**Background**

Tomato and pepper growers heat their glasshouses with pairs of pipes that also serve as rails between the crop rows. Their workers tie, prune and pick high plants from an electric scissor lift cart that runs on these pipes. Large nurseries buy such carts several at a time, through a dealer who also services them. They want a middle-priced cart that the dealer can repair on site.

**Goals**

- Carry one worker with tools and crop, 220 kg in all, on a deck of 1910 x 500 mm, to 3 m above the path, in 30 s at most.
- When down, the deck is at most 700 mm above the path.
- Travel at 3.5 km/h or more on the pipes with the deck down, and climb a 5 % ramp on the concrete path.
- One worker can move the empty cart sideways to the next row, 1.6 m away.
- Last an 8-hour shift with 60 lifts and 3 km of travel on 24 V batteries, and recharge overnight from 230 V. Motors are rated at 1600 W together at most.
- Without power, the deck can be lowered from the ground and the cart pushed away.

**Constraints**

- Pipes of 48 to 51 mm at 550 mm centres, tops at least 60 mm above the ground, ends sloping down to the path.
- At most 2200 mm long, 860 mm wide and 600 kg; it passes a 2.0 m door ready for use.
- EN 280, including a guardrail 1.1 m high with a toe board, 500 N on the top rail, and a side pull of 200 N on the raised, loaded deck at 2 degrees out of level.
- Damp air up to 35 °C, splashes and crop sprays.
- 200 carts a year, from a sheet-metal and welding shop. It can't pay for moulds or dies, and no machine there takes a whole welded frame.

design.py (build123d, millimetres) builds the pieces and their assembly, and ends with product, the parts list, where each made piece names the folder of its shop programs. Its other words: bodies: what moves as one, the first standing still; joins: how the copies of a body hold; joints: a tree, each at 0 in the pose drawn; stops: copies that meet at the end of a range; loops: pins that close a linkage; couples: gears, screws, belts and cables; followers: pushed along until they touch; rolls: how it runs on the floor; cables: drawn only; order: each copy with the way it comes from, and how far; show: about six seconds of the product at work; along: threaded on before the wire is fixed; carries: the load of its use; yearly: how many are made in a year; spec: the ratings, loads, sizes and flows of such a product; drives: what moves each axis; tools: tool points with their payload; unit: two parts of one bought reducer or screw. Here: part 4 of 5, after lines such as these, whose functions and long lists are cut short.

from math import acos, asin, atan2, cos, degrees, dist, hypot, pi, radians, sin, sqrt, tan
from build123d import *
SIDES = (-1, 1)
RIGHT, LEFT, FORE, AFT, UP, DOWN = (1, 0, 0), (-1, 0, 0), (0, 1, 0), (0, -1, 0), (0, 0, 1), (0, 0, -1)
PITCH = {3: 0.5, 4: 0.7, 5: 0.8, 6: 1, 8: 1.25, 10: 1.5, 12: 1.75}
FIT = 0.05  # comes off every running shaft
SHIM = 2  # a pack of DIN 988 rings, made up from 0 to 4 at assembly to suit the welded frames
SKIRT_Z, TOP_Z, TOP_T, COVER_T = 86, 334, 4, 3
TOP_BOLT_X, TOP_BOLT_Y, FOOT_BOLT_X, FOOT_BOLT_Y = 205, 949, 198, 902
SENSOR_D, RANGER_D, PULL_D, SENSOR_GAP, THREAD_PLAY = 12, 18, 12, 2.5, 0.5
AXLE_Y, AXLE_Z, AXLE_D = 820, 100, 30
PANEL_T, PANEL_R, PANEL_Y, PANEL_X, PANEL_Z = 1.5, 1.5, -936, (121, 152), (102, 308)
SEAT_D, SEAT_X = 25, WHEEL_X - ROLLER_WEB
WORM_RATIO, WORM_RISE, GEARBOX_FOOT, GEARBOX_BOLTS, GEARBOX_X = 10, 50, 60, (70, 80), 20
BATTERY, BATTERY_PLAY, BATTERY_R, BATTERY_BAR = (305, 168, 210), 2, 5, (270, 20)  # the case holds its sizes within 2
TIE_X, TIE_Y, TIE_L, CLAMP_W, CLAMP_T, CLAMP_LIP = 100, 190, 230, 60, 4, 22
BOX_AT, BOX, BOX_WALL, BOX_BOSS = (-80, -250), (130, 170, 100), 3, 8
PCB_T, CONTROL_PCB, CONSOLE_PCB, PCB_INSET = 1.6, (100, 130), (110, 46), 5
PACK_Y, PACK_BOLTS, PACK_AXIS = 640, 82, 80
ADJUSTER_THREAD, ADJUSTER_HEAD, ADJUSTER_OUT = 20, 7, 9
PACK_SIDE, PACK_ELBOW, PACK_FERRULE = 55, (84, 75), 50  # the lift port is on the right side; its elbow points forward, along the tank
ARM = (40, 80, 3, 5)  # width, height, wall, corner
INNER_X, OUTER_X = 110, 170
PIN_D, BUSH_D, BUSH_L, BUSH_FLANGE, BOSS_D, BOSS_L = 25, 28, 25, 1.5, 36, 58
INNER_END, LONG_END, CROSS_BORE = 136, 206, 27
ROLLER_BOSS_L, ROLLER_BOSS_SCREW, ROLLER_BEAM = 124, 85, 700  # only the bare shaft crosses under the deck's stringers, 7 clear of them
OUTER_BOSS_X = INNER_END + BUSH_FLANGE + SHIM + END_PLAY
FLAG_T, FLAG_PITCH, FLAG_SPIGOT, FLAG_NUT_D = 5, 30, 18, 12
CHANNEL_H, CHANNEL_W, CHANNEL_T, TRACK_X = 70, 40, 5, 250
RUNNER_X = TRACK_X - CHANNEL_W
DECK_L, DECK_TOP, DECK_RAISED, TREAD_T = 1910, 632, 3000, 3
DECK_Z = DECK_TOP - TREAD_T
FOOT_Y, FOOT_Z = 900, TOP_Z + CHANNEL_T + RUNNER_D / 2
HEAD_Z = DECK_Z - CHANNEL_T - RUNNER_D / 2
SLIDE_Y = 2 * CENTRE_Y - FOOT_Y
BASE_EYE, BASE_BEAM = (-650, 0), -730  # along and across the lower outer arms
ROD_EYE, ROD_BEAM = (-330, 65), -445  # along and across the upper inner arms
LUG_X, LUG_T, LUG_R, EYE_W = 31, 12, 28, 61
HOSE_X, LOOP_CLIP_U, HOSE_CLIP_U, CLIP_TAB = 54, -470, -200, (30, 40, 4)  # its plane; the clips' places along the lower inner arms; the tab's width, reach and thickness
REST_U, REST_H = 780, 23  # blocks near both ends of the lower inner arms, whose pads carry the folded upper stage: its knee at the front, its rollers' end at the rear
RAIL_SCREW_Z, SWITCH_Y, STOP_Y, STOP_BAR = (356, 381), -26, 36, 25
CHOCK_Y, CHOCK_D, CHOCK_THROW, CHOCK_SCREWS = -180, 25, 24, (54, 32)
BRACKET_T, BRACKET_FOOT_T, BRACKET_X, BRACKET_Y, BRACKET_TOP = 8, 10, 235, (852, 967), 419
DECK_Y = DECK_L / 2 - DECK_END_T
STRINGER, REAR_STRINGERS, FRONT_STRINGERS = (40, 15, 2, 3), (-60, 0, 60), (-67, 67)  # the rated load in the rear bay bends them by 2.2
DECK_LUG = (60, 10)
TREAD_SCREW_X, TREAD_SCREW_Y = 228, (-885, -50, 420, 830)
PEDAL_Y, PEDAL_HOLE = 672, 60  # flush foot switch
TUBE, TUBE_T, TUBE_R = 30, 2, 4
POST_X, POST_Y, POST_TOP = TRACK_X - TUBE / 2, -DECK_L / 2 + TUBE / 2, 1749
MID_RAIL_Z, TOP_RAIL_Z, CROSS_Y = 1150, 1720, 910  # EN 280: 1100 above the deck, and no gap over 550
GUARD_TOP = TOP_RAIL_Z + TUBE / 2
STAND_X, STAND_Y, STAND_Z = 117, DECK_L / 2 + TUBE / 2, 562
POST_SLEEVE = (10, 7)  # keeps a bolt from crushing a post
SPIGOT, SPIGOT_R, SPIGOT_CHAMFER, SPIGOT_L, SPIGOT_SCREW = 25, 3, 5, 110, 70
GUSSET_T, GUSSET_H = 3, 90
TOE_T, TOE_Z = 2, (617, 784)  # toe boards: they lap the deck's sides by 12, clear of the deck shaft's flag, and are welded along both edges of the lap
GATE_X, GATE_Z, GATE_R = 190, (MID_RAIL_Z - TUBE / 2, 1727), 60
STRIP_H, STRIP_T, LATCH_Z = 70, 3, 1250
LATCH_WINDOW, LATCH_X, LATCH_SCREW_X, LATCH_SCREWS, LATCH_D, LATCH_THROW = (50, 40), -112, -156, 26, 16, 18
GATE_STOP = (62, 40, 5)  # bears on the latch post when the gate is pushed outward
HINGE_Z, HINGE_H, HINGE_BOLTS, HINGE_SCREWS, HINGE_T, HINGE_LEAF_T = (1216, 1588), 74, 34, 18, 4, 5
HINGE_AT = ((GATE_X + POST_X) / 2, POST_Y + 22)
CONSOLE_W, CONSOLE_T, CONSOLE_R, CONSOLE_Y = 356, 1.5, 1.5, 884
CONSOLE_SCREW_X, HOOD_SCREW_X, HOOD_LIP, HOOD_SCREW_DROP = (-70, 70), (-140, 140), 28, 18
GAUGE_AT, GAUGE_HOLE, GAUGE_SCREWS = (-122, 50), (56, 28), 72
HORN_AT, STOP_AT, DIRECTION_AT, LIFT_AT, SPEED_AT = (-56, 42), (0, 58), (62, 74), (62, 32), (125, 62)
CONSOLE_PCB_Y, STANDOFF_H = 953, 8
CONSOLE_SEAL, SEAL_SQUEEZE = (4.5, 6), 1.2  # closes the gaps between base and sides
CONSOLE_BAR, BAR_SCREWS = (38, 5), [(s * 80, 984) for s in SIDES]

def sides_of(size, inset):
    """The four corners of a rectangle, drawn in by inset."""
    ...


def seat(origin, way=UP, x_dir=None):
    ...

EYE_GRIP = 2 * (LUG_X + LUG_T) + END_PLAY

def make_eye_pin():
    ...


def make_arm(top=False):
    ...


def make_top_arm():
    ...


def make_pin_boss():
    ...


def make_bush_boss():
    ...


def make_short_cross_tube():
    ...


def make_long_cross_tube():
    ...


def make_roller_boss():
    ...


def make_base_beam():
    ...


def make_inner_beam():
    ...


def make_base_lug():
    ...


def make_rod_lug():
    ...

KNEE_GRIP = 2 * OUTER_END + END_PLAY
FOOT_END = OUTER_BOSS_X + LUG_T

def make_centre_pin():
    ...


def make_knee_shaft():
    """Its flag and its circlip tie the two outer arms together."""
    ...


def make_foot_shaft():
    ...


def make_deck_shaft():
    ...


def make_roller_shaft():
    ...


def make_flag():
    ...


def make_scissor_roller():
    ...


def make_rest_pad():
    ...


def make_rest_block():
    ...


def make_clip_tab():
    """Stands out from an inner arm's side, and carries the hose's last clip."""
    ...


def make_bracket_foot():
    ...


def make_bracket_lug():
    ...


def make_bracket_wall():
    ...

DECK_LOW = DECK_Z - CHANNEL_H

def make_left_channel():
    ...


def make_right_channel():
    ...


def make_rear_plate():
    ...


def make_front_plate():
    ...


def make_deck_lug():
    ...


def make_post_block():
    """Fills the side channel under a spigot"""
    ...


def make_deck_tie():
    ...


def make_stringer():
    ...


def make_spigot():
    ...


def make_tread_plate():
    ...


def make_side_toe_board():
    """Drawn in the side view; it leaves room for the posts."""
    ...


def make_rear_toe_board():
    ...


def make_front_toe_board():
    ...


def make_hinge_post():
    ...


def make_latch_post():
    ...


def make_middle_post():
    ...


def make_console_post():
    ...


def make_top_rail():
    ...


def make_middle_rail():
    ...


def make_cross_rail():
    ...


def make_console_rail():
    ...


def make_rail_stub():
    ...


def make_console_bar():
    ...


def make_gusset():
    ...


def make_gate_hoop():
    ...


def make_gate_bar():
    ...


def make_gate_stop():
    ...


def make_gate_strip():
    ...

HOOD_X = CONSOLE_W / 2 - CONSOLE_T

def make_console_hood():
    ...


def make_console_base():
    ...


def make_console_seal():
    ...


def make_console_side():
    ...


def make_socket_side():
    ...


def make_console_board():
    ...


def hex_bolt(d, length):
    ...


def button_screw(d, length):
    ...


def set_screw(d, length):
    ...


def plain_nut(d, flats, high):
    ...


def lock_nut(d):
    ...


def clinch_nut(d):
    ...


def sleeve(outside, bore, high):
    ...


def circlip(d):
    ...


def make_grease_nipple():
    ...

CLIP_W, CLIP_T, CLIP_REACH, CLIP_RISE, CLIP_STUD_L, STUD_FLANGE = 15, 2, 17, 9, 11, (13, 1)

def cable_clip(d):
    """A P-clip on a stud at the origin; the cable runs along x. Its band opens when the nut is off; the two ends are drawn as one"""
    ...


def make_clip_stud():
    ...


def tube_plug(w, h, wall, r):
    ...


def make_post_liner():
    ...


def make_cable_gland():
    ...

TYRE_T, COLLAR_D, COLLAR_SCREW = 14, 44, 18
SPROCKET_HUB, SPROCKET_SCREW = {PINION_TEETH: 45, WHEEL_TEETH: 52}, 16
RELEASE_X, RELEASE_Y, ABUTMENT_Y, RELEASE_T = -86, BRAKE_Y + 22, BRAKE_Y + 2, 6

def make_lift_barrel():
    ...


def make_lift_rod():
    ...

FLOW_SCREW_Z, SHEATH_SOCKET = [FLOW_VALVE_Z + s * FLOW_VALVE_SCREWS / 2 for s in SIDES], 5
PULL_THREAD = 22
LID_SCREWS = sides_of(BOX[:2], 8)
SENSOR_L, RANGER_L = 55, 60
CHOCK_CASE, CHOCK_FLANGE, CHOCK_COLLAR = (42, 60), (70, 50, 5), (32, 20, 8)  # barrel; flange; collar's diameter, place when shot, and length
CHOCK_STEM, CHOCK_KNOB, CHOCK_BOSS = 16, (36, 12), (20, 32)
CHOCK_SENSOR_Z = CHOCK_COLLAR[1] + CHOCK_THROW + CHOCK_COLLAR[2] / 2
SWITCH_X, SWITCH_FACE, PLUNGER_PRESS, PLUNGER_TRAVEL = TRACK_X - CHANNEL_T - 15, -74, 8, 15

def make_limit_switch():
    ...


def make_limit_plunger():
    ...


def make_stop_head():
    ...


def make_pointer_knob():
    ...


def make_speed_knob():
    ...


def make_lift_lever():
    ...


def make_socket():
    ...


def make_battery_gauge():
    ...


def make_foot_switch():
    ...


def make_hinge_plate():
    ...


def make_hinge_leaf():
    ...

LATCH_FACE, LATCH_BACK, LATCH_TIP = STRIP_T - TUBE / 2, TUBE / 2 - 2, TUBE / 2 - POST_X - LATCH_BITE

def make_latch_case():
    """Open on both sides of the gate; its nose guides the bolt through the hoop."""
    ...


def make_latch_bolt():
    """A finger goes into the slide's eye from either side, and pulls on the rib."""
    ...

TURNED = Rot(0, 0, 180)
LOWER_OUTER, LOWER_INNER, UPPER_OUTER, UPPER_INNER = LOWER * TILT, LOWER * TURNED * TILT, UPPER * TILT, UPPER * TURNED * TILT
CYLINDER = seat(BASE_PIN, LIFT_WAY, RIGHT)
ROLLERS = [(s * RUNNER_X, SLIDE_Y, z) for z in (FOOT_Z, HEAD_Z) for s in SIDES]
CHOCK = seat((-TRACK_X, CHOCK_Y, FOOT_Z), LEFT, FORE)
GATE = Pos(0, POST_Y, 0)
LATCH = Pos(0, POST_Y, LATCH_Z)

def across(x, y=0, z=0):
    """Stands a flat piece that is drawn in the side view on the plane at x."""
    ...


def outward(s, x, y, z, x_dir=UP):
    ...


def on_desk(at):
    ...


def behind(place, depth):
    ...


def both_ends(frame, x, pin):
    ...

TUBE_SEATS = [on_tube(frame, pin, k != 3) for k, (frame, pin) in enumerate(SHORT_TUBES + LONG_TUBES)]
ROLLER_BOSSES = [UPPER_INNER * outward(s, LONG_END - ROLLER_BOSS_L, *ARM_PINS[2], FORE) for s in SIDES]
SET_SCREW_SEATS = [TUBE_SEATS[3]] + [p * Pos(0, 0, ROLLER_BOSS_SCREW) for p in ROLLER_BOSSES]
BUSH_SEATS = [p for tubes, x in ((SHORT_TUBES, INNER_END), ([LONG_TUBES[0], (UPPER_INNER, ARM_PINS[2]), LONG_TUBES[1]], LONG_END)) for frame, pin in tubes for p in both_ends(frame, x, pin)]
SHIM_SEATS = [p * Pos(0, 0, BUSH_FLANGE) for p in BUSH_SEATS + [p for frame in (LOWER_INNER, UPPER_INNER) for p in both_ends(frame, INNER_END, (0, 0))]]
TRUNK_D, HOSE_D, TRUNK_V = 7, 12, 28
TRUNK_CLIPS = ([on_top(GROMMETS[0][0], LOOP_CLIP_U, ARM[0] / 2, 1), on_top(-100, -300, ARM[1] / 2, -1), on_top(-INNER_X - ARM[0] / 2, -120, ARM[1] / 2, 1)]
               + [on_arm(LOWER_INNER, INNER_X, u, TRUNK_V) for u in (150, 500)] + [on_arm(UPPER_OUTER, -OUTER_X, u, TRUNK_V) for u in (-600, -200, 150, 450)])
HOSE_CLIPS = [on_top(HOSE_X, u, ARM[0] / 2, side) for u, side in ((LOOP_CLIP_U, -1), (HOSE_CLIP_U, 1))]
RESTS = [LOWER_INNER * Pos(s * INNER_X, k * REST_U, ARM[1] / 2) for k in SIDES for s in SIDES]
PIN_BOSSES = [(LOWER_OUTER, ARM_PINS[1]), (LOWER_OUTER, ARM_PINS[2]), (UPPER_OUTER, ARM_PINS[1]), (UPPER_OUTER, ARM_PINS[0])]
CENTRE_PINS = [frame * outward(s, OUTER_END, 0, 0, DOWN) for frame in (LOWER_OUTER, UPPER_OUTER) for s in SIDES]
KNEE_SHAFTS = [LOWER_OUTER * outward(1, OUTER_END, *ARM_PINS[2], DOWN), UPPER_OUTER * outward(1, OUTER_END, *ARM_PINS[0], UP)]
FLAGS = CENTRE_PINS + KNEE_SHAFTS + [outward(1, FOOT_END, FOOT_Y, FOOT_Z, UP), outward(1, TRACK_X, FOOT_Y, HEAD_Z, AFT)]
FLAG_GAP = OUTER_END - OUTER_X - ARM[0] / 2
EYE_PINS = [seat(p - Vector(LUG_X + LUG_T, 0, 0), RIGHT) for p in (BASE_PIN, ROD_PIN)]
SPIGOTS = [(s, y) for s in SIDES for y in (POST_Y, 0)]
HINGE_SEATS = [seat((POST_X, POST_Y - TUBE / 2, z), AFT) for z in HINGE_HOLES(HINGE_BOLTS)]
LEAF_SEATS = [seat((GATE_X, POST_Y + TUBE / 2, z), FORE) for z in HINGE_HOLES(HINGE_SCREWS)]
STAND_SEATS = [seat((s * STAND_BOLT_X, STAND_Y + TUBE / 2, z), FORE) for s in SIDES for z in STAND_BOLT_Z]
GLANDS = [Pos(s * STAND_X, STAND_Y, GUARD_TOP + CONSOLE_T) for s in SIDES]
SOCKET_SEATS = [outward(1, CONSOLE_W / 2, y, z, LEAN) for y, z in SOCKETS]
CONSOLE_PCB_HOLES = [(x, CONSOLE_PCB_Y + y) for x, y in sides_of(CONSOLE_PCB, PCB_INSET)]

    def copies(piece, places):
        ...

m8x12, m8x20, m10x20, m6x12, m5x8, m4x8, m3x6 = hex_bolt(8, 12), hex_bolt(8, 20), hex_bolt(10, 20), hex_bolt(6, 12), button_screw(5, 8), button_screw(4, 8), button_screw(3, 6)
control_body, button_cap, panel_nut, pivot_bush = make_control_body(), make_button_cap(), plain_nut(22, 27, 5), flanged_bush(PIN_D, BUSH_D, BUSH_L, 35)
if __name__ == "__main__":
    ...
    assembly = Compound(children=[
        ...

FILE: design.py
        *copies(button_screw(5, 10), [CHOCK * Pos(x, y, CHOCK_FLANGE[2]) for x, y in sides_of(CHOCK_SCREWS, 0)]),  # Chock screw
        Pos(SWITCH_X, 0, FOOT_Z) * make_limit_switch(),  # Limit switch-1
        Pos(SWITCH_X, 0, FOOT_Z) * make_limit_plunger(),  # Limit plunger-1
        *copies(m6x12, [outward(s, TRACK_X, y, z) for s, y in ((-1, STOP_Y), (1, STOP_Y), (1, SWITCH_Y)) for z in RAIL_SCREW_Z]),  # Rail screw, thread lock
        *copies(make_bracket_foot(), [Pos(0, 0, TOP_Z + BRACKET_FOOT_T) * Rot(0, 180, 0), Pos(0, 0, TOP_Z)]),  # Bracket foot
        *copies(make_bracket_lug(), [across(-FOOT_END), across(OUTER_BOSS_X)]),  # Bracket lug
        *copies(make_bracket_wall(), [Pos(0, BRACKET_Y[1] - BRACKET_T / 2) * turn * Rot(90, 0, 0) for turn in (TURNED, Location())]),  # Bracket wall
        *copies(hex_bolt(8, 25), [Pos(s * TOP_BOLT_X, TOP_BOLT_Y, TOP_Z + BRACKET_FOOT_T) for s in SIDES]),  # Bracket bolt
        *copies(hex_bolt(12, 40), [Pos(s * FOOT_BOLT_X, FOOT_BOLT_Y, TOP_Z + BRACKET_FOOT_T) for s in SIDES]),  # Foot bolt
        # Scissor
        *copies(make_arm(), [frame * Pos(s * x) for frame, x in ((LOWER_OUTER, OUTER_X), (LOWER_INNER, INNER_X), (UPPER_INNER, INNER_X)) for s in SIDES]),  # Arm
        *copies(make_top_arm(), [UPPER_OUTER * Pos(s * OUTER_X) for s in SIDES]),  # Top arm
        *copies(make_pin_boss(), [p for frame, pin in PIN_BOSSES for p in both_ends(frame, OUTER_BOSS_X, pin)]),  # Pin boss
        *copies(make_bush_boss(), [p for frame in (LOWER_INNER, UPPER_INNER) for p in both_ends(frame, INNER_END - BOSS_L, (0, 0))]),  # Bush boss
        *copies(make_short_cross_tube(), TUBE_SEATS[:3]),  # Short cross tube
        *copies(make_long_cross_tube(), TUBE_SEATS[3:]),  # Long cross tube
        *copies(make_roller_boss(), ROLLER_BOSSES),  # Roller boss
        *copies(make_grease_nipple(), [p * seat((BOSS_D / 2, 0, 0), RIGHT) for p in TUBE_SEATS[:3] + TUBE_SEATS[4:]]),  # Grease nipple
        *copies(set_screw(6, 6), [p * seat(((PIN_D - FIT) / 2 + 6, 0, 0), RIGHT) for p in SET_SCREW_SEATS]),  # Shaft set screw
        *copies(cable_clip(TRUNK_D), TRUNK_CLIPS),  # Cable clip

        *copies(cable_clip(HOSE_D), HOSE_CLIPS),  # Hose clip
        *copies(make_clip_stud(), TRUNK_CLIPS + HOSE_CLIPS),  # Clip stud
        *copies(lock_nut(5), [p * Pos(0, 0, STUD_FLANGE[1] + CLIP_T) for p in TRUNK_CLIPS + HOSE_CLIPS]),  # Clip nut
        *copies(pivot_bush, BUSH_SEATS),  # Tube bush
        *copies(pivot_bush, [p for frame in (LOWER_INNER, UPPER_INNER) for x in (INNER_END, BOSS_L - INNER_END) for p in both_ends(frame, x, (0, 0))]),  # Centre bush
        *copies(sleeve(35, PIN_D, SHIM), SHIM_SEATS),  # Pivot shim
        LOWER_OUTER * Pos(0, BASE_BEAM) * make_base_beam(),  # Base beam-1
        *copies(make_inner_beam(), [frame * Pos(0, ROD_BEAM) for frame in (LOWER_INNER, UPPER_INNER)] + [UPPER_INNER * Pos(0, ROLLER_BEAM)]),  # Inner beam
        *copies(make_base_lug(), [LOWER_OUTER * across(x) for x in (-LUG_X - LUG_T, LUG_X)]),  # Base lug
        *copies(make_rod_lug(), [UPPER_INNER * across(x) for x in (-LUG_X - LUG_T, LUG_X)]),  # Rod lug
        *copies(make_rest_pad(), [LOWER_OUTER * Pos(s * INNER_X, BASE_BEAM, ARM[0] / 2) for s in SIDES] + [p * Pos(0, 0, REST_H) for p in RESTS]),  # Rest pad
        *copies(make_rest_block(), RESTS),  # Rest block
        LOWER_INNER * Pos(ARM[0] / 2 - INNER_X, HOSE_CLIP_U, ARM[0] / 2 - CLIP_TAB[2]) * make_clip_tab(),  # Clip tab-1
        *copies(make_centre_pin(), CENTRE_PINS),  # Centre pin
        *copies(make_knee_shaft(), KNEE_SHAFTS),  # Knee shaft
        *copies(circlip(PIN_D), [behind(p, KNEE_GRIP) for p in KNEE_SHAFTS]),  # Knee circlip
        FLAGS[6] * make_foot_shaft(),  # Foot shaft-1
        FLAGS[7] * make_deck_shaft(),  # Deck shaft-1
        *copies(make_flag(), FLAGS),  # Flag
        *copies(sleeve(FLAG_NUT_D, 6, FLAG_GAP), [p * Pos(FLAG_PITCH, 0, -FLAG_GAP) for p in FLAGS[:6]] + [FLAGS[7] * Pos(FLAG_PITCH, 0, -CHANNEL_T - FLAG_GAP)]),  # Flag nut
        *copies(m6x12, [p * Pos(FLAG_PITCH, 0, FLAG_T) for p in FLAGS[:7]]),  # Flag screw, thread lock
        FLAGS[7] * Pos(FLAG_PITCH, 0, FLAG_T) * hex_bolt(6, 20),  # Deck flag screw, thread lock-1
        *copies(make_roller_shaft(), [across(0, SLIDE_Y, z) for z in (FOOT_Z, HEAD_Z)]),  # Roller shaft
        *copies(make_scissor_roller(), [seat(p, (p[0], 0, 0)) for p in ROLLERS]),  # Scissor roller
        CYLINDER * make_lift_barrel(),  # Lift barrel-1
        CYLINDER * make_lift_rod(),  # Lift rod-1
        *copies(make_eye_pin(), EYE_PINS),  # Eye pin
        *copies(circlip(PIN_D), [p * Pos(0, 0, EYE_GRIP) for p in EYE_PINS]),  # Eye circlip
        # Deck
        Pos(-TRACK_X, 0, DECK_LOW) * make_left_channel(),  # Left channel-1
        Pos(TRACK_X, 0, DECK_LOW) * make_right_channel(),  # Right channel-1
        seat((0, -DECK_Y, DECK_LOW), AFT, RIGHT) * make_rear_plate(),  # Rear plate-1
        seat((0, DECK_Y, DECK_LOW), FORE, LEFT) * make_front_plate(),  # Front plate-1
        *copies(make_deck_lug(), [across(x, FOOT_Y, DECK_LOW + CHANNEL_H / 2) for x in (-RUNNER_X - DECK_LUG[1], RUNNER_X)]),  # Deck lug
        across(0, 0, DECK_Z - TUBE / 2) * make_deck_tie(),  # Deck tie-1
        *copies(make_stringer(), [seat((x, k * (DECK_Y + TUBE / 2) / 2, DECK_Z - STRINGER[1] / 2), FORE, RIGHT) for k, bay in zip(SIDES, (REAR_STRINGERS, FRONT_STRINGERS)) for x in bay]),  # Stringer
        *copies(make_post_block(), [Pos(s * (RUNNER_X + (CHANNEL_W - CHANNEL_T) / 2), y, DECK_LOW + CHANNEL_H / 2) for s in SIDES for y in (TUBE / 2 - DECK_Y, 0)]),  # Post block
        *copies(make_spigot(), [Pos(s * POST_X, y, DECK_Z) for s, y in SPIGOTS]),  # Spigot
        *copies(make_side_toe_board(), [across(-TRACK_X - TOE_T), across(TRACK_X)]),  # Side toe board
        seat((0, -DECK_L / 2, 0), AFT, RIGHT) * make_rear_toe_board(),  # Rear toe board-1
        Pos(0, 0, DECK_Z) * make_tread_plate(),  # Tread plate-1
        *copies(m5x8, [Pos(s * TREAD_SCREW_X, y, DECK_TOP) for s in SIDES for y in TREAD_SCREW_Y]),  # Tread screw
        Pos(0, PEDAL_Y, DECK_TOP) * make_foot_switch(),  # Foot switch-1
        seat((0, PEDAL_Y, DECK_Z), DOWN) * plain_nut(PEDAL_HOLE - 1, 66, 6),  # Foot switch nut-1
        # Guardrail and gate
        Pos(-POST_X, POST_Y) * TURNED * make_latch_post(),  # Latch post-1
        Pos(POST_X, POST_Y) * make_hinge_post(),  # Hinge post-1
        *copies(make_middle_post(), [Pos(-POST_X) * TURNED, Pos(POST_X)]),  # Middle post
        *copies(make_console_post(), [Pos(-STAND_X, STAND_Y) * TURNED, Pos(STAND_X, STAND_Y)]),  # Console post
        *copies(sleeve(*POST_SLEEVE, TUBE), [behind(p, 0) for p in HINGE_SEATS + STAND_SEATS]),  # Post sleeve
        *copies(make_post_liner(), [seat((s * STAND_X, STAND_Y, STAND_Z), DOWN) for s in SIDES]),  # Post liner
        Pos(0, 0, GUARD_TOP - CONSOLE_BAR[1]) * make_console_bar(),  # Console bar-1
        seat((0, STAND_Y - TUBE / 2, 0), AFT, RIGHT) * make_front_toe_board(),  # Front toe board-1
        *copies(make_top_rail(), [seat((s * POST_X, (POST_Y + CROSS_Y + TUBE) / 2, TOP_RAIL_Z), FORE) for s in SIDES]),  # Top rail
        *copies(make_middle_rail(), [seat((s * POST_X, k * POST_Y / 2, MID_RAIL_Z), AFT) for s in SIDES for k in (1, -1)]),  # Middle rail
        across(0, CROSS_Y, MID_RAIL_Z) * make_cross_rail(),  # Cross rail-1
        across(0, CROSS_Y, TOP_RAIL_Z) * make_console_rail(),  # Console rail-1
        *copies(make_rail_stub(), [seat((s * STAND_X, (STAND_Y + CROSS_Y) / 2, MID_RAIL_Z), FORE) for s in SIDES]),  # Rail stub
        *copies(make_gusset(), [across(s * (STAND_X + (TUBE + GUSSET_T) / 2)) for s in SIDES]),  # Gusset
        *copies(tube_plug(TUBE, TUBE, TUBE_T, TUBE_R), [Pos(s * POST_X, POST_Y, POST_TOP) for s in SIDES] + [seat((s * POST_X, CROSS_Y + TUBE / 2, z), FORE) for s in SIDES for z in (MID_RAIL_Z, TOP_RAIL_Z)]),  # Tube cap
        *copies(m8x12, [seat((s * (POST_X - TUBE / 2), y, DECK_Z + SPIGOT_SCREW), (-s, 0, 0)) for s, y in SPIGOTS]),  # Post screw
        *copies(hex_bolt(6, 40), STAND_SEATS),  # Post bolt
        GATE * make_gate_hoop(),  # Gate hoop-1
        across(0, POST_Y, MID_RAIL_Z) * make_gate_bar(),  # Gate bar-1
        seat((0, POST_Y + LATCH_FACE, LATCH_Z), AFT, RIGHT) * make_gate_strip(),  # Gate strip-1
        seat((TUBE / 2 - GATE_X - 4 - GATE_STOP[0] / 2, POST_Y + TUBE / 2, LATCH_Z), FORE, RIGHT) * make_gate_stop(),  # Gate stop-1
        LATCH * make_latch_case(),  # Latch case-1
        LATCH * make_latch_bolt(),  # Latch bolt-1
        *copies(m4x8, [seat((LATCH_SCREW_X, POST_Y - TUBE / 2, LATCH_Z + s * LATCH_SCREWS / 2), AFT) for s in SIDES]),  # Latch screw, thread lock
        *copies(make_hinge_plate(), [Pos(*HINGE_AT, z) for z in HINGE_Z]),  # Hinge plate
        *copies(make_hinge_leaf(), [Pos(*HINGE_AT, z) for z in HINGE_Z]),  # Hinge leaf
        *copies(button_screw(6, 45), [p * Pos(0, 0, HINGE_T) for p in HINGE_SEATS]),  # Hinge bolt
        *copies(lock_nut(6), [behind(p, TUBE) for p in HINGE_SEATS]),  # Hinge nut
        *copies(sleeve(POST_SLEEVE[0], 6, TUBE), [behind(p, 0) for p in LEAF_SEATS]),  # Gate sleeve
        *copies(button_screw(6, 16), [p * Pos(0, 0, HINGE_LEAF_T) for p in LEAF_SEATS]),  # Hinge screw
        # Console
        Location() * make_console_base(),  # Console base-1
        *copies(make_console_seal(), [Pos(s * (HOOD_X + SEAL_SQUEEZE - CONSOLE_SEAL[0] / 2)) for s in SIDES]),  # Console seal
        Location() * make_console_hood(),  # Console hood-1
        across(-CONSOLE_W / 2) * make_console_side(),  # Console side-1
        across(HOOD_X) * make_socket_side(),  # Socket side-1
        *copies(clinch_nut(5), [Pos(x, CROSS_Y, GUARD_TOP + 2 * CONSOLE_T) for x in CONSOLE_SCREW_X] + [Pos(x, y, GUARD_TOP + CONSOLE_T) for x, y in BAR_SCREWS]),  # Console clinch nut
        *copies(button_screw(5, 10), [seat((x, CROSS_Y, GUARD_TOP - TUBE_T), DOWN) for x in CONSOLE_SCREW_X] + [seat((x, y, GUARD_TOP - CONSOLE_BAR[1]), DOWN) for x, y in BAR_SCREWS]),  # Console screw
        *copies(make_cable_gland(), GLANDS),  # Cable gland
        *copies(plain_nut(16, 20, 3), [behind(p, CONSOLE_T) for p in GLANDS]),  # Gland nut
        *copies(sleeve(4.2, 3, STANDOFF_H), [Pos(x, y, GUARD_TOP) for x, y in CONSOLE_PCB_HOLES]),  # Standoff
        Pos(0, CONSOLE_PCB_Y, GUARD_TOP + STANDOFF_H) * make_console_board(),  # Console board-1
        on_desk(GAUGE_AT) * make_battery_gauge(),  # Battery gauge-1
        on_desk(STOP_AT) * control_body,  # Emergency stop button-1
        on_desk(STOP_AT) * make_stop_head(),  # Emergency stop head-1
        on_desk(DIRECTION_AT) * control_body,  # Direction switch-1
        on_desk(DIRECTION_AT) * make_pointer_knob(),  # Direction knob-1
        on_desk(LIFT_AT) * control_body,  # Lift switch-1
        on_desk(LIFT_AT) * make_lift_lever(),  # Lift lever-1
        on_desk(SPEED_AT) * control_body,  # Speed potentiometer-1
        on_desk(SPEED_AT) * make_speed_knob(),  # Speed knob-1
        *copies(make_socket(), SOCKET_SEATS),  # Socket
    ])


# The product

GREY, ORANGE, BLUE, CONSOLE_BLUE, ZINC, BLACK = "#343a47 paint", "#ee5420 paint", "#8fb2d8 paint", "#6683a3 paint", "zinc steel", "black plastic"
S235, S355, DC01, C45, CRMO = "mild steel S235", "structural steel S355", "steel DC01", "steel C45", "alloy steel 42CrMo4"


def made(material, finish, *names):
    return {name: {"folder": name.lower().replace(" ", "_"), "material": material, "finish": finish} for name in names}


def standard(size, *names):
    return {name: {"bought": size, "finish": ZINC} for name in names}


def bought(what, finish, grams, material="steel", **more):
    return {"bought": what, "finish": finish, "grams": grams, "material": material, **more}


def thread(d, start, end, pitch=None, male=False):
    return {"male": male, "d": d, "pitch": pitch or PITCH[d], "from": list(start), "to": list(end)}


def control(what, finish=BLACK):
    return bought(what, finish, 35, "PA6", threads=[thread(22, (0, 0, 0), (0, 0, -14), 1, True)])


def n(name, *numbers):
    """Copies by number: n("Arm", 3) is Arm-1 to Arm-3, n("Arm", 5, 6) is Arm-5 and Arm-6."""
    first, last = (1, *numbers)[-2:] if numbers else (1, 1)
    return [f"{name}-{k}" for k in range(first, last + 1)]


def each(name, *numbers):
    return [f"{name}-{k}" for k in numbers]


def one(*names):
    return [f"{name}-1" for name in names]


GEARMOTOR = "worm gearbox size 50, 10:1, with brushed DC motor 24 V 800 W 2000 rpm, RFI filter and spring brake 6 N m with hand release and release switch"
POWER_PACK = "hydraulic power pack 24 V 800 W 180 bar with starter relay, relief and check valves, pressure-compensated proportional lowering valve 4 L/min with pull-wire release, 4/3 diverter, hand pump 6 cm3, 3 L tank"
FLOW_UNIT = "flanged valve block 250 bar: bypass flow regulators 1.2 L/min (cap side) and 0.8 L/min (rod side), leak-free counterbalance valve 140 bar 4:1 (cap side), pilot check (rod side)"
FUSE_UNIT = "fuse block with clip-on lid, 125 A main, 20 A charger and 4 A control fuse"
LIFT_CYLINDER = "hydraulic cylinder, single acting, bore 50, rod 35, stroke 725, 180 bar, with burst valve and bushed eyes"
TRANSFER_CYLINDER = "hydraulic cylinder, double acting, bore 32, rod 18, stroke 66, 180 bar, with swivel elbows G1/4"
CASTOR = "self-centring swivel castor 80 x 32 with M12 stem and locating peg, 250 kg"
FLOOR_WHEEL = "drive wheel 200 x 50, polyurethane on cast iron, bore 25 with keyway"
PILLOW = "pillow block ball bearing UCP206, sealed"
CHOCK_UNIT = "bolt-on slam bolt 25, throw 24, ramped and keyed, spring 20 N, with knob, hold-open catch and M12 x 1 sensor port"
HINGE, SLAM_LATCH, LIMIT = "self-closing steel spring hinge 4 N m for 30 mm gate posts", "flush slam latch, bolt 16, throw 18, spring 5 N", "limit switch IP67, 24 V 3 A, adjustable plunger with 15 mm travel"
UP_BUTTON, YELLOW_BUTTON = "push button 22 mm green, IP65, 24 V 3 A", "push button 22 mm yellow, IP65, 24 V 3 A"
KEY_SWITCH, STOP_BUTTON = "key switch 22 mm, IP65, 24 V 10 A", "emergency stop button 22 mm, head 40, IP65, two normally closed contacts, 24 V 10 A"
DIRECTION, LIFT_SWITCH, SPEED = "selector switch 22 mm, IP65, three positions", "lever switch 22 mm, IP65, sprung to the middle", "potentiometer 22 mm, IP65, 5k, with knob"

# Bolts are 8.8 or better. Machine screws with neither a lock nut nor thread lock have a nylon locking patch, DIN 267-28.
PIECES = {
    **made(S235, GREY, "Main beam", "End frame", "Outrigger", "Battery tray", "Pump plate", "Top plate", "Rear hatch", "Front hatch", "Side cover", "Left cover", "Front cover", "Rear cover",
           "Left rail", "Right rail", "Stop block", "Bracket lug", "Bracket wall", "Battery clamp", "Foot block", "Knob bracket", "Sensor tab", "Cable stop"),
    "Battery bar": {"folder": "battery_bar", "material": S235, "finish": GREY, "threads": [thread(8, (s * TIE_X, 0, -BATTERY_BAR[1] / 2), (s * TIE_X, 0, BATTERY_BAR[1] / 2)) for s in SIDES]},
    **made(S355, GREY, "Motor plate", "Bracket foot", "Rocker boss", "Anchor lug", "Crank", "Bell crank", "Castor beam", "Link boss"),
    **made(DC01, "#262a33 paint", "Lower panel", "Chain guard", "Guard cheek", "Guard hub cheek", "Chain hood", "Hood cheek", "Hood hub cheek"),
    **made(C45, ZINC, "Rail roller"),
    **made(CRMO, ZINC, "Axle", "Rocker shaft", "Link pin", "Transfer pin", "Eye pin", "Centre pin", "Knee shaft", "Foot shaft", "Deck shaft", "Roller shaft"),
    **made(S235, ZINC, "Flag", "Cover strap"),
    **made(S355, ZINC, "End cap"),
    **made(S355, ORANGE, "Arm", "Top arm", "Pin boss", "Bush boss", "Short cross tube", "Long cross tube", "Roller boss", "Base beam", "Inner beam", "Base lug", "Rod lug"),
    **made(S235, ORANGE, "Rest block", "Clip tab"),
    **made("acetal (POM)", BLACK, "Scissor roller"),
    **made("rubber NBR", "black rubber", "Rest pad"),
    **made(S355, BLUE, "Left channel", "Right channel", "Deck tie", "Stringer", "Spigot", "Latch post", "Hinge post", "Middle post", "Console post",
           "Top rail", "Middle rail", "Cross rail", "Console rail", "Rail stub", "Gate hoop", "Gate bar"),
    **made(S235, BLUE, "Rear plate", "Front plate", "Deck lug", "Post block", "Console bar", "Gusset", "Gate strip", "Gate stop", "Side toe board", "Rear toe board", "Front toe board"),
    **made("aluminium 5052-H32", "aluminium", "Tread plate"),
    **made(DC01, CONSOLE_BLUE, "Console base", "Console hood", "Console side", "Socket side"),
    **made("FR4", "green", "Control board", "Console board"),
    **standard("ISO4017 M8x12", "Top bolt", "Cover bolt", "Post screw"),
    **standard("ISO4017 M8x20", "Gearbox bolt, thread lock"),
    **standard("ISO4017 M8x25", "Bracket bolt"),
    **standard("ISO4017 M12x40", "Foot bolt"),
    **standard("ISO4017 M6x40", "Post bolt"),
    **standard("ISO4017 M10x20", "End bolt, thread lock", "Pack bolt, thread lock"),
    **standard("ISO4017 M12x45", "Pillow bolt"),
    **standard("ISO4017 M6x12", "Rail screw, thread lock", "Flag screw, thread lock"),
    **standard("ISO4017 M6x20", "Deck flag screw, thread lock"),
    **standard("ISO4762 M8x25", "Rail bolt"),
    **standard("ISO4762 M6x50", "Flow valve screw"),
    **standard("ISO4032 M6", "Adjuster nut"),
    **standard("ISO7380 M6x10", "Panel screw"),
    **standard("ISO7380 M6x45", "Hinge bolt"),
    **standard("ISO7380 M5x8", "Guard screw", "Tread screw", "Earth screw"),
    **standard("ISO7380 M5x10", "Console screw", "Chock screw"),
    **standard("STUD M5x12", "Earth stud"),
    **standard("ISO4032 M5", "Earth nut"),
    **standard("ISO7380 M4x8", "Small screw, nylon patch", "Hatch screw", "Tray screw", "Fuse block screw", "Lid screw", "Latch screw, thread lock"),
    **standard("ISO7045 M3x6", "Board screw"),
    **standard("ISO7380 M6x16", "Hinge screw"),
    **standard("ISO4026 M6x6", "Bearing set screw", "Shaft set screw"),
    **standard("ISO4026 M6x10", "Sprocket set screw"),
    **standard("ISO7040 M12", "Pillow nut", "Castor nut"),
    **standard("ISO7040 M8", "Tie nut"),
    **standard("ISO7040 M6", "Hinge nut"),
    **standard("ISO7040 M5", "Clip nut"),
    **standard("ISO7089 M8", "Gearbox washer"),
    **standard("ROD M8x230", "Tie rod"),
    **standard("CLINCH M6", "Panel clinch nut"),
    **standard("CLINCH M5", "Console clinch nut"),
    **standard("CLINCH M4", "Small clinch nut"),
    **standard("STANDOFF M3x8", "Standoff"),
    "Weld nut": bought("weld nut DIN 929 M8, unplated", GREY, 6, S235, threads=[thread(8, (0, 0, 0), (0, 0, 6.5))]),
    "Panel nut": bought("lock ring M22 x 1", BLACK, 2, "PA6", threads=[thread(22, (0, 0, 0), (0, 0, 5), 1)]),
    "Sensor nut": bought("sensor nut M12 x 1", "chrome", 4, threads=[thread(12, (0, 0, 0), (0, 0, 4), 1)]),
    "Distance sensor nut": bought("sensor nut M18 x 1", "blackened steel", 7, threads=[thread(RANGER_D, (0, 0, 0), (0, 0, 4), 1)]),
    "Pivot shim": bought("shim rings DIN 988 25 x 35, pack of 2 mm", ZINC, 7),
    "Rocker shim": bought("shim rings DIN 988 30 x 42, pack of 2 mm", ZINC, 11),
    "Pillow washer": bought("heavy washer DIN 7349 13 x 30 x 6", ZINC, 27),
    "Knob nut": bought("thin nut M12 x 1", ZINC, 4, threads=[thread(12, (0, 0, 0), (0, 0, 4), 1)]),
    "Gland nut": bought("gland lock nut M16 x 1.5", BLACK, 1, "PA6", threads=[thread(16, (0, 0, 0), (0, 0, 3), 1.5)]),
    "Cable gland": bought("cable gland M16 x 1.5 for 4 to 8 mm", BLACK, 6, "PA6", threads=[thread(16, (0, 0, 0), (0, 0, -8), 1.5, True)]),
    "Post sleeve": bought("spacer sleeve 10 x 7 x 30, unplated", BLUE, 9, S355),
    "Castor sleeve": bought("spacer sleeve 20 x 13 x 40, unplated", GREY, 57, S355),
    "Gate sleeve": bought("threaded sleeve M6, 10 x 30, unplated", BLUE, 12, S355, threads=[thread(6, (0, 0, 0), (0, 0, TUBE))]),
    "Console seal": bought("self-adhesive EPDM foam strip 4.5 x 6", "black rubber", 1, "foam"),
    "Foot switch nut": bought("lock ring M59 x 1.5", BLACK, 8, "PA6", threads=[thread(PEDAL_HOLE - 1, (0, 0, 0), (0, 0, 6), 1.5)]),
    "Flag nut": bought("round weld nut M6, 12 x 8, unplated", ORANGE, 3, S235, threads=[thread(6, (0, 0, 0), (0, 0, FLAG_GAP))]),
    "Grease nipple": bought("grease nipple DIN 71412 A M6", ZINC, 3, threads=[thread(6, (0, 0, 0), (0, 0, -4), male=True)]),
    "Battery pad": bought("self-adhesive EPDM foam pad 60 x 14 x 3", "black rubber", 1, "foam"),
    "Cable clip": bought("rubber-lined P-clip DIN 3016, 7 x 15", ZINC, 6),
    "Hose clip": bought("rubber-lined P-clip DIN 3016, 12 x 15", ZINC, 8),
    "Clip stud": bought("large-flange weld stud M5 x 10, unplated", "steel", 3, S235, threads=[thread(5, (0, 0, CLIP_STUD_L), (0, 0, STUD_FLANGE[1]), male=True)]),
    "Wheel key": bought("parallel key DIN 6885 A 8 x 7 x 63", "steel", 27),
    "Sprocket key": bought("parallel key DIN 6885 A 8 x 7 x 28", "steel", 11),
    "Link circlip": bought("circlip DIN 471 20 x 1.2", "blackened steel", 1.2, "spring steel", flexible=True),
    "Transfer circlip": bought("circlip DIN 471 16 x 1", "blackened steel", 0.8, "spring steel", flexible=True),
    "Eye circlip": bought("circlip DIN 471 25 x 1.2", "blackened steel", 1.5, "spring steel", flexible=True),
    "Knee circlip": bought("circlip DIN 471 25 x 1.2", "blackened steel", 1.5, "spring steel", flexible=True),
    "Rocker bush": bought("flanged bronze bush 30 x 34 x 30, graphite-filled", "bronze", 64, "phosphor bronze"),
    "Tube bush": bought("flanged bronze bush 25 x 28 x 25, graphite-filled", "bronze", 33, "phosphor bronze"),
    "Centre bush": bought("flanged bronze bush 25 x 28 x 25, graphite-filled", "bronze", 33, "phosphor bronze"),
    "Top grommet": bought("slit grommet 26 x 16 for 4 mm plate", "black rubber", 4, "rubber NBR"),
    "Beam grommet": bought("slit grommet 26 x 16 for 5 mm plate", "black rubber", 4, "rubber NBR"),
    "Tube cap": bought("ribbed tube plug 30 x 30", "#3c4250 plastic", 5, "LDPE"),
    "Post liner": bought("open ribbed tube plug 30 x 30", BLACK, 4, "LDPE"),
    "Beam cap": bought("ribbed tube plug 60 x 40", BLACK, 11, "LDPE"),
    "Earth lock washer": bought("toothed lock washer DIN 6798 A 5.3, on a face masked from paint", ZINC, 0.3),
    "Earth lug": bought("ring terminal M5 for 2.5 mm2", "brass", 1.2, "copper"),
    "Pillow block": bought(PILLOW, "#2b4f7a paint", 1050, "cast iron"),
    "Bearing insert": bought(PILLOW, "steel", 270, threads=[thread(6, (-AXLE_D / 2, 0, COLLAR_SCREW), (-COLLAR_D / 2, 0, COLLAR_SCREW))]),
    "Floor wheel": bought(FLOOR_WHEEL, "black paint", 3000, "cast iron"),
    "Floor tyre": bought(FLOOR_WHEEL, "#8e1c26 plastic", 480, "polyurethane"),
    "Axle sprocket": bought("sprocket 08B-1, 17 teeth, bore 30", "blackened steel", 380, threads=[thread(6, (-AXLE_D / 2, 0, SPROCKET_SCREW), (-26, 0, SPROCKET_SCREW))]),
    "Motor sprocket": bought("sprocket 08B-1, 15 teeth, bore 25", "blackened steel", 300, threads=[thread(6, (-SEAT_D / 2, 0, SPROCKET_SCREW), (-22.5, 0, SPROCKET_SCREW))]),
    "Chain": bought("roller chain ISO 606 08B-1, 40 links", "blackened steel", 350),
    "Gearbox": bought(GEARMOTOR, "aluminium", 2700, "aluminium A380", threads=[thread(8, (x, y, -GEARBOX_FOOT), (x, y, 16 - GEARBOX_FOOT)) for x, y in sides_of(GEARBOX_BOLTS, 0)]),
    "Gearbox output": bought(GEARMOTOR, "bronze", 1200),
    "Drive motor": bought(GEARMOTOR, "black paint", 4800),
    "Drive brake": bought(GEARMOTOR, ZINC, 1100, threads=[thread(6, (RELEASE_X, ABUTMENT_Y, WORM_RISE), (RELEASE_X, ABUTMENT_Y + RELEASE_T, WORM_RISE))]),
    "Drive rotor": bought(GEARMOTOR, "copper", 3000),
    "Castor head": bought(CASTOR, ZINC, 200, threads=[thread(12, (0, 0, 56), (0, 0, 10), male=True)]),
    "Castor fork": bought(CASTOR, ZINC, 380),
    "Castor wheel": bought(CASTOR, "#45474d plastic", 260, "polyurethane"),
    "Lift barrel": bought(LIFT_CYLINDER, "black paint", 7600),
    "Lift rod": bought(LIFT_CYLINDER, "chrome", 7700),
    "Transfer barrel": bought(TRANSFER_CYLINDER, "black paint", 1250),
    "Transfer rod": bought(TRANSFER_CYLINDER, "chrome", 700),
    "Power pack": bought(POWER_PACK, "black paint", 9500, threads=[thread(10, (s * PACK_BOLTS / 2, 0, 0), (s * PACK_BOLTS / 2, 0, 20)) for s in SIDES]
                         + [thread(6, (PACK_SIDE, 0, z), (PACK_SIDE - 13, 0, z)) for z in FLOW_SCREW_Z]),
    "Transfer flow valve": bought(FLOW_UNIT, "aluminium", 520, "aluminium 6061-T6"),
    "Cable adjuster": bought("hollow cable adjuster M6 x 20 for a 5 mm sheath", ZINC, 5, threads=[thread(6, (0, 0, 0), (0, 0, -ADJUSTER_THREAD), male=True)]),
    "Oil tank": bought(POWER_PACK, "#e8e4d4 plastic", 2600, "HDPE"),
    "Lowering knob": bought("pull cable with red knob, M12 x 1", "#e0231c plastic", 45, "PA6", threads=[thread(12, (0, 0, 0), (0, 0, -PULL_THREAD), 1, True)]),
    "Brake knob": bought("pull cable with black knob, turn to lock, M12 x 1", BLACK, 45, "PA6", threads=[thread(PULL_D, (0, 0, 0), (0, 0, -PULL_THREAD), 1, True)]),
    "Tank clip": bought("worm-drive hose clip 100 to 120 x 12", ZINC, 40),
    "Battery": bought("sealed lead-acid traction battery 12 V 100 Ah with folding handles", "#2a2c30 plastic", 28000, "PP"),
    "Pole boot": bought("insulating boot for an 18 mm battery pole and two 16 mm2 cables", "black rubber", 9, "rubber EPDM"),
    "Charger": bought("high-frequency battery charger 230 V to 24 V 15 A, fused, IP65, with an interlock contact that opens on mains", "aluminium", 1600, "aluminium 6063-T6"),
    "Drive controller": bought("brushed DC motor controller 24 V 90 A with brake output, IP65", "#23407a plastic", 700, "ABS"),
    "Contactor": bought("main contactor 24 V 125 A", BLACK, 420, "PA6-GF30"),
    "Fuse block": bought(FUSE_UNIT, "#b02a20 plastic", 190, "PA6-GF30"),
    "Fuse lid": bought(FUSE_UNIT, "clear", 27, "PC V0"),
    "Tilt switch": bought("two-axis tilt switch 2 degrees, normally closed, 24 V", BLACK, 70, "ABS"),
    "Horn": bought("electronic horn 24 V 0.1 A", BLACK, 40, "ABS"),
    "Control box": bought("enclosure 170 x 130 x 100 IP65 with brass inserts and thirteen slit grommets", "#c9ccce plastic", 380, "PC", threads=[thread(4, (x, y, BOX[2]), (x, y, BOX[2] - 10)) for x, y in LID_SCREWS]
                          + [thread(3, (x, y, BOX_WALL + BOX_BOSS), (x, y, BOX_WALL + 1)) for x, y in sides_of(CONTROL_PCB, PCB_INSET)]),
    "Control lid": bought("enclosure lid 170 x 130 with gasket", "#c9ccce plastic", 85, "PC"),
    "Proximity sensor": bought("inductive proximity sensor M12, 4 mm, 24 V, IP67", "chrome", 30, threads=[thread(12, (0, 0, 0), (0, 0, -SENSOR_L), 1, True)]),
    "Distance sensor": bought("inductive distance sensor M18, 0 to 20 mm, 4 to 20 mA, 24 V, IP67", BLACK, 60, threads=[thread(RANGER_D, (0, 0, 0), (0, 0, -RANGER_L), 1, True)]),
    "Chock case": bought(CHOCK_UNIT, ZINC, 510, threads=[thread(SENSOR_D, (CHOCK_BOSS[1], 0, CHOCK_SENSOR_Z), (CHOCK_COLLAR[0] / 2, 0, CHOCK_SENSOR_Z), 1)]),
    "Chock bolt": bought(CHOCK_UNIT, ZINC, 340),
    "Limit switch": bought(LIMIT, BLACK, 130, "zinc", threads=[thread(6, (15, SWITCH_Y, z - FOOT_Z), (5, SWITCH_Y, z - FOOT_Z)) for z in RAIL_SCREW_Z]),
    "Limit plunger": bought(LIMIT, "steel", 15),
    "Up button": control(UP_BUTTON, "chrome"),
    "Green cap": bought(UP_BUTTON, "#13917f plastic", 3, "PC"),
    "Yellow button": control(YELLOW_BUTTON, "chrome"),
    "Yellow cap": bought(YELLOW_BUTTON, "#d6cf1e plastic", 3, "PC"),
    "Key switch": control(KEY_SWITCH, "chrome"),
    "Main key": bought(KEY_SWITCH, "chrome", 14),
    "Lamp": control("charge indicator lamp 22 mm, LED 24 V", "#5f8a76 plastic"),
    "Emergency disconnect": bought("emergency stop battery disconnect switch 24 V 125 A with auxiliary contact 5 A", BLACK, 380, "PA6-GF30", threads=[thread(22, (0, 0, 8.5), (0, 0, -PANEL_T), 1, True), thread(8, (0, 0, 28), (0, 0, 12), male=True)]),
    "Emergency stop knob": bought("red mushroom knob 64, M8", "#e0231c plastic", 35, "PA6", threads=[thread(8, (0, 0, 16), (0, 0, 28))]),
    "Charging inlet": bought("appliance inlet IEC 60320 C14 with panel gasket, 230 V 10 A", BLACK, 20, "PA6"),
    "Inlet cap": bought("tethered sealing cap for C14 inlet, IP54", "black rubber", 5, "rubber EPDM"),
    "Boot tie": bought("cable tie 200 x 5, drawn tight", BLACK, 1, "PA6"),
    "Inlet boot": bought("insulating boot for C14 inlet", "black rubber", 12, "rubber EPDM"),
    "Battery gauge": bought("battery gauge 24 V, IP65 with panel gasket", "#181a2e plastic", 50, "ABS"),
    "Emergency stop button": control(STOP_BUTTON, "chrome"),
    "Emergency stop head": bought(STOP_BUTTON, "#cf1f35 plastic", 14, "PA6"),
    "Direction switch": control(DIRECTION),
    "Direction knob": bought(DIRECTION, BLACK, 6, "PA6"),
    "Lift switch": control(LIFT_SWITCH, "chrome"),
    "Lift lever": bought(LIFT_SWITCH, "chrome", 8),
    "Speed potentiometer": control(SPEED),
    "Speed knob": bought(SPEED, BLACK, 10, "PA6"),
    "Socket": control("service socket 22 mm, IP65, 24 V, square flange", "#8b9199 plastic"),
    "Foot switch": bought("flush foot switch IP67, 24 V", "aluminium", 110, "aluminium 6061-T6", threads=[thread(PEDAL_HOLE - 1, (0, 0, 0), (0, 0, -20), 1.5, True)]),
    "Hinge plate": bought(HINGE, "#1e1d26 paint", 210, S355),
    "Hinge leaf": bought(HINGE, "#1e1d26 paint", 65, S355),
    "Latch case": bought(SLAM_LATCH, "#20222e paint", 300, "zinc", threads=[thread(4, (LATCH_SCREW_X, LATCH_FACE, s * LATCH_SCREWS / 2), (LATCH_SCREW_X, LATCH_FACE + 8, s * LATCH_SCREWS / 2)) for s in SIDES]),
    "Latch bolt": bought(SLAM_LATCH, ZINC, 280),
}

CASTOR_NAMES = ["rear left", "front left", "rear right", "front right"]
ROLLER_NAMES = ["lower left", "lower right", "upper left", "upper right"]


def flagged(k):
    return [f"Flag-{k}", f"Flag screw, thread lock-{k}" if k < 8 else "Deck flag screw, thread lock-1"]


def clipped(*numbers):
    return each("Clip stud", *numbers) + each("Clip nut", *numbers)


def axle_body(k):
    pair = (2 * k - 1, 2 * k)
    return [f"Axle-{k}"] + [c for name in ("Bearing insert", "Bearing set screw", "Wheel key", "Rail roller", "Floor wheel", "Floor tyre", "End cap", "End bolt, thread lock") for c in n(name, *pair)]


def castor_beam_body(k):
    return [f"Castor beam-{k}"] + [c for name in ("Beam cap", "Link boss", "Castor sleeve", "Castor head", "Castor nut", "Link pin", "Link circlip") for c in n(name, 2 * k - 1, 2 * k)]


DECK = one("Left channel", "Right channel", "Rear plate", "Front plate", "Deck tie", "Rear toe board") + n("Side toe board", 2) + n("Deck lug", 2) + n("Stringer", 5) + n("Post block", 4) + n("Spigot", 4) + ["Flag nut-7"]
GUARDRAIL = (one("Latch post", "Hinge post", "Cross rail", "Console rail", "Console bar", "Front toe board") + n("Middle rail", 4) + n("Tube cap", 6) + n("Post sleeve", 8)
             + [c for name in ("Middle post", "Console post", "Top rail", "Rail stub", "Gusset", "Post liner") for c in n(name, 2)])
CONSOLE = (one("Console base", "Console hood", "Console side", "Socket side", "Console board", "Battery gauge", "Emergency stop button", "Emergency stop head", "Direction switch", "Direction knob",
               "Lift switch", "Lift lever", "Speed potentiometer", "Speed knob") + ["Yellow button-3", "Yellow cap-3"] + n("Socket", 2) + n("Panel nut", 7, 13) + n("Small clinch nut", 3, 6)
           + n("Small screw, nylon patch", 3, 6) + n("Console clinch nut", 4) + n("Console screw", 4) + n("Cable gland", 2) + n("Gland nut", 2) + n("Standoff", 4) + n("Board screw", 5, 8) + n("Console seal", 2))

BODIES = {
    "chassis": ["Main beam-1"],
    "rear axle": axle_body(1) + one("Axle sprocket", "Sprocket key", "Sprocket set screw"),
    "front axle": axle_body(2),
    "gear output": one("Gearbox output", "Motor sprocket") + ["Sprocket key-2", "Sprocket set screw-2"],
    "rotor": ["Drive rotor-1"],
    "rear rocker": ["Rocker shaft-1"] + n("Crank", 2) + n("End cap", 5, 6) + n("End bolt, thread lock", 5, 6),
    "front rocker": ["Rocker shaft-2", "Crank-3", "Bell crank-1"] + n("End cap", 7, 8) + n("End bolt, thread lock", 7, 8),
    "left castor beam": castor_beam_body(1),
    "right castor beam": castor_beam_body(2),
    "transfer barrel": ["Transfer barrel-1"],
    "transfer rod": ["Transfer rod-1", "Transfer pin-2", "Transfer circlip-2"],
    **{f"{name} fork": [f"Castor fork-{k}"] for k, name in enumerate(CASTOR_NAMES, 1)},
    **{f"{name} castor wheel": [f"Castor wheel-{k}"] for k, name in enumerate(CASTOR_NAMES, 1)},
    "lower inner": n("Arm", 3, 4) + n("Bush boss", 2) + n("Short cross tube", 2) + n("Tube bush", 4) + n("Centre bush", 4) + ["Inner beam-1"] + n("Grease nipple", 2) + n("Cable clip", 5) + n("Hose clip", 2)
    + clipped(1, 2, 3, 4, 5, 10, 11) + each("Pivot shim", 1, 2, 3, 4, 13, 14) + n("Rest block", 4) + n("Rest pad", 3, 6) + ["Clip tab-1"],
    "lower outer": n("Arm", 2) + n("Pin boss", 4) + n("Tube bush", 7, 8) + n("Base lug", 2) + n("Rest pad", 2) + n("Centre pin", 2) + flagged(1) + flagged(2) + flagged(5) + each("Flag nut", 1, 2, 5)
    + one("Long cross tube", "Base beam", "Knee shaft", "Roller shaft", "Shaft set screw", "Eye pin", "Eye circlip", "Knee circlip") + n("Pivot shim", 7, 8),
    "upper inner": n("Arm", 5, 6) + n("Bush boss", 3, 4) + each("Tube bush", 5, 6, 9, 10) + n("Centre bush", 5, 8) + n("Rod lug", 2)
    + ["Short cross tube-3", "Roller shaft-2", "Grease nipple-3", "Eye pin-2", "Eye circlip-2"] + n("Roller boss", 2) + n("Inner beam", 2, 3) + n("Shaft set screw", 2, 3) + each("Pivot shim", 5, 6, 9, 10, 15, 16),
    "upper outer": n("Top arm", 2) + n("Pin boss", 5, 8) + n("Tube bush", 11, 12) + n("Centre pin", 3, 4) + flagged(3) + flagged(4) + flagged(6) + each("Flag nut", 3, 4, 6)
    + ["Long cross tube-2", "Knee shaft-2", "Knee circlip-2", "Grease nipple-4"] + n("Cable clip", 6, 9) + clipped(6, 7, 8, 9) + n("Pivot shim", 11, 12),
    **{f"{name} roller": [f"Scissor roller-{k}"] for k, name in enumerate(ROLLER_NAMES, 1)},
    "lift barrel": ["Lift barrel-1"],
    "lift rod": ["Lift rod-1"],
    "plunger": ["Limit plunger-1"],
    "chock": ["Chock bolt-1"],
    "platform": DECK + GUARDRAIL + CONSOLE + flagged(8) + one("Deck shaft", "Tread plate", "Foot switch", "Foot switch nut") + n("Tread screw", 8) + n("Post screw", 4) + n("Post bolt", 4)
    + n("Hinge plate", 2) + n("Hinge bolt", 4) + n("Hinge nut", 4),
    "gate": one("Gate hoop", "Gate bar", "Gate strip", "Gate stop", "Latch case") + n("Latch screw, thread lock", 2) + n("Hinge leaf", 2) + n("Hinge screw", 4) + n("Gate sleeve", 4),
    "latch": ["Latch bolt-1"],
}


def joined(how, these, those):
    """Each of these to each of those."""
    return [[a, b, how] for a in these for b in those]


def paired(how, these, those):
    return [[a, b, how] for a, b in zip(these, those)]


# Welds are MIG fillets, with a throat of 5 at the inner beams; the spigots have groove welds, and the console's corners and the chain's guard and hood are TIG.
# The plastic caps and liners grip their tubes by soft ribs and are drawn smooth
JOINS = [
    *joined("weld", n("End frame", 2) + one("Battery tray", "Motor plate", "Pump plate"), n("Main beam", 2)),
    *paired("weld", n("Outrigger", 2) + n("Rocker boss", 4), n("Main beam", 2) * 3),
    *joined("weld", n("Anchor lug", 2), ["Main beam-2"]),
    *paired("weld", n("Foot block", 2) * 2 + one("Knob bracket", "Cable stop") + n("Sensor tab", 2), n("Main beam", 2) + each("End frame", 2, 2) + one("Main beam", "Pump plate") + n("End frame", 2)),
    *paired("weld", n("Weld nut", 4), each("Main beam", 1, 1, 2, 2)),
    *joined("weld", n("Battery bar", 3), ["Battery tray-1"]),  # across their ends only, so that the batteries stand close
    *paired("glue", n("Battery pad", 6), each("Battery bar", 1, 2, 2, 3) + each("Battery clamp", 1, 1)),
    *paired("press", n("Rocker bush", 4), n("Rocker boss", 4)),
    *paired("weld", n("Bracket lug", 2) + n("Bracket wall", 2) * 2, n("Bracket foot", 2) * 2 + n("Bracket lug", 2)),
    *paired("snap", n("Top grommet", 4) + n("Beam grommet", 9), ["Top plate-1"] * 4 + ["Main beam-1"] * 5 + ["Main beam-2"] * 4),
    *paired("press", n("Pole boot", 4), each("Battery", 1, 1, 2, 2)),
    *joined("press", one("Inlet cap", "Inlet boot"), ["Charging inlet-1"]),
    ["Fuse lid-1", "Fuse block-1", "snap"],
    ["Boot tie-1", "Inlet boot-1", "tie"],
    *joined("press", n("Panel clinch nut", 4) + n("Small clinch nut", 2) + ["Earth stud-1"], ["Lower panel-1"]),
    *paired("press", n("Beam cap", 4), each("Castor beam", 1, 1, 2, 2)),
    ["Oil tank-1", "Power pack-1", "press"],  # the tank's neck is pushed over the O-ring that comes with the pack
    ["Tank clip-1", "Oil tank-1", "clamp"],
    *paired("weld", n("Link boss", 4) + n("Castor sleeve", 4), each("Castor beam", 1, 1, 2, 2) * 2),
    *paired("snap", n("Link circlip", 4) + n("Transfer circlip", 2) + n("Eye circlip", 2) + n("Knee circlip", 2), n("Link pin", 4) + n("Transfer pin", 2) + n("Eye pin", 2) + n("Knee shaft", 2)),
    *paired("weld", n("Pin boss", 8), n("Arm", 2) * 2 + n("Top arm", 2) * 2),
    *paired("weld", n("Flag nut", 7), n("Arm", 2) + n("Top arm", 2) + ["Arm-2", "Top arm-2", "Right channel-1"]),
    *joined("weld", one("Guard cheek", "Guard hub cheek"), ["Chain guard-1"]),
    *joined("weld", one("Hood cheek", "Hood hub cheek"), ["Chain hood-1"]),
    *paired("weld", n("Bush boss", 4), n("Arm", 3, 6)),
    *joined("weld", one("Long cross tube", "Base beam"), n("Arm", 2)),
    *joined("weld", n("Short cross tube", 2) + ["Inner beam-1"], n("Arm", 3, 4)),
    *joined("weld", ["Short cross tube-3"] + n("Inner beam", 2, 3), n("Arm", 5, 6)),
    *paired("weld", n("Roller boss", 2), n("Arm", 5, 6)),
    *joined("weld", ["Long cross tube-2"], n("Top arm", 2)),
    *joined("weld", n("Base lug", 2), ["Base beam-1"]),
    *joined("weld", n("Rod lug", 2), ["Inner beam-2"]),
    *paired("weld", n("Rest block", 4) + ["Clip tab-1"], each("Arm", 3, 4, 3, 4, 3)),
    *paired("glue", n("Rest pad", 6), each("Base beam", 1, 1) + n("Rest block", 4)),
    *paired("weld", n("Clip stud", 11), ["Inner beam-1"] + ["Arm-4"] * 4 + ["Top arm-1"] * 4 + one("Inner beam", "Clip tab")),
    *paired("press", n("Tube bush", 12), each("Short cross tube", 1, 1, 2, 2, 3, 3) + each("Long cross tube", 1, 1) + n("Roller boss", 2) + each("Long cross tube", 2, 2)),
    *paired("press", n("Centre bush", 8), each("Bush boss", 1, 2, 2, 1, 3, 4, 4, 3)),
    *paired("weld", n("Flag", 8), n("Centre pin", 4) + n("Knee shaft", 2) + one("Foot shaft", "Deck shaft")),
    *joined("weld", one("Rear plate", "Front plate", "Deck tie"), one("Left channel", "Right channel")),
    *paired("weld", n("Deck lug", 2) + n("Side toe board", 2) + one("Rear toe board"), one("Left channel", "Right channel") * 2 + one("Rear plate")),
    *paired("weld", n("Spigot", 4) + n("Post block", 4), one("Left channel", "Left channel", "Right channel", "Right channel") * 2),
    *paired("weld", n("Post block", 4), one("Rear plate", "Deck tie") * 2),
    *joined("weld", n("Stringer", 5), ["Deck tie-1"]),
    *paired("weld", n("Stringer", 5), one("Rear plate") * 3 + one("Front plate") * 2),
    *paired("weld", n("Top rail", 2) * 2 + each("Middle rail", 1, 3), one("Latch post", "Hinge post") + n("Middle post", 2) + one("Latch post", "Hinge post")),
    *paired("weld", n("Middle rail", 4), each("Middle post", 1, 1, 2, 2)),
    *joined("weld", ["Cross rail-1"], each("Middle rail", 2, 4) + n("Rail stub", 2)),
    *joined("weld", ["Console rail-1"], n("Top rail", 2) + n("Gusset", 2)),
    *paired("weld", n("Rail stub", 2) + n("Gusset", 2), n("Console post", 2) * 2),
    *joined("weld", one("Console bar", "Front toe board"), n("Console post", 2)),
    *paired("weld", n("Post sleeve", 8), ["Hinge post-1"] * 4 + each("Console post", 1, 1, 2, 2)),
    *paired("press", n("Post liner", 2), n("Console post", 2)),
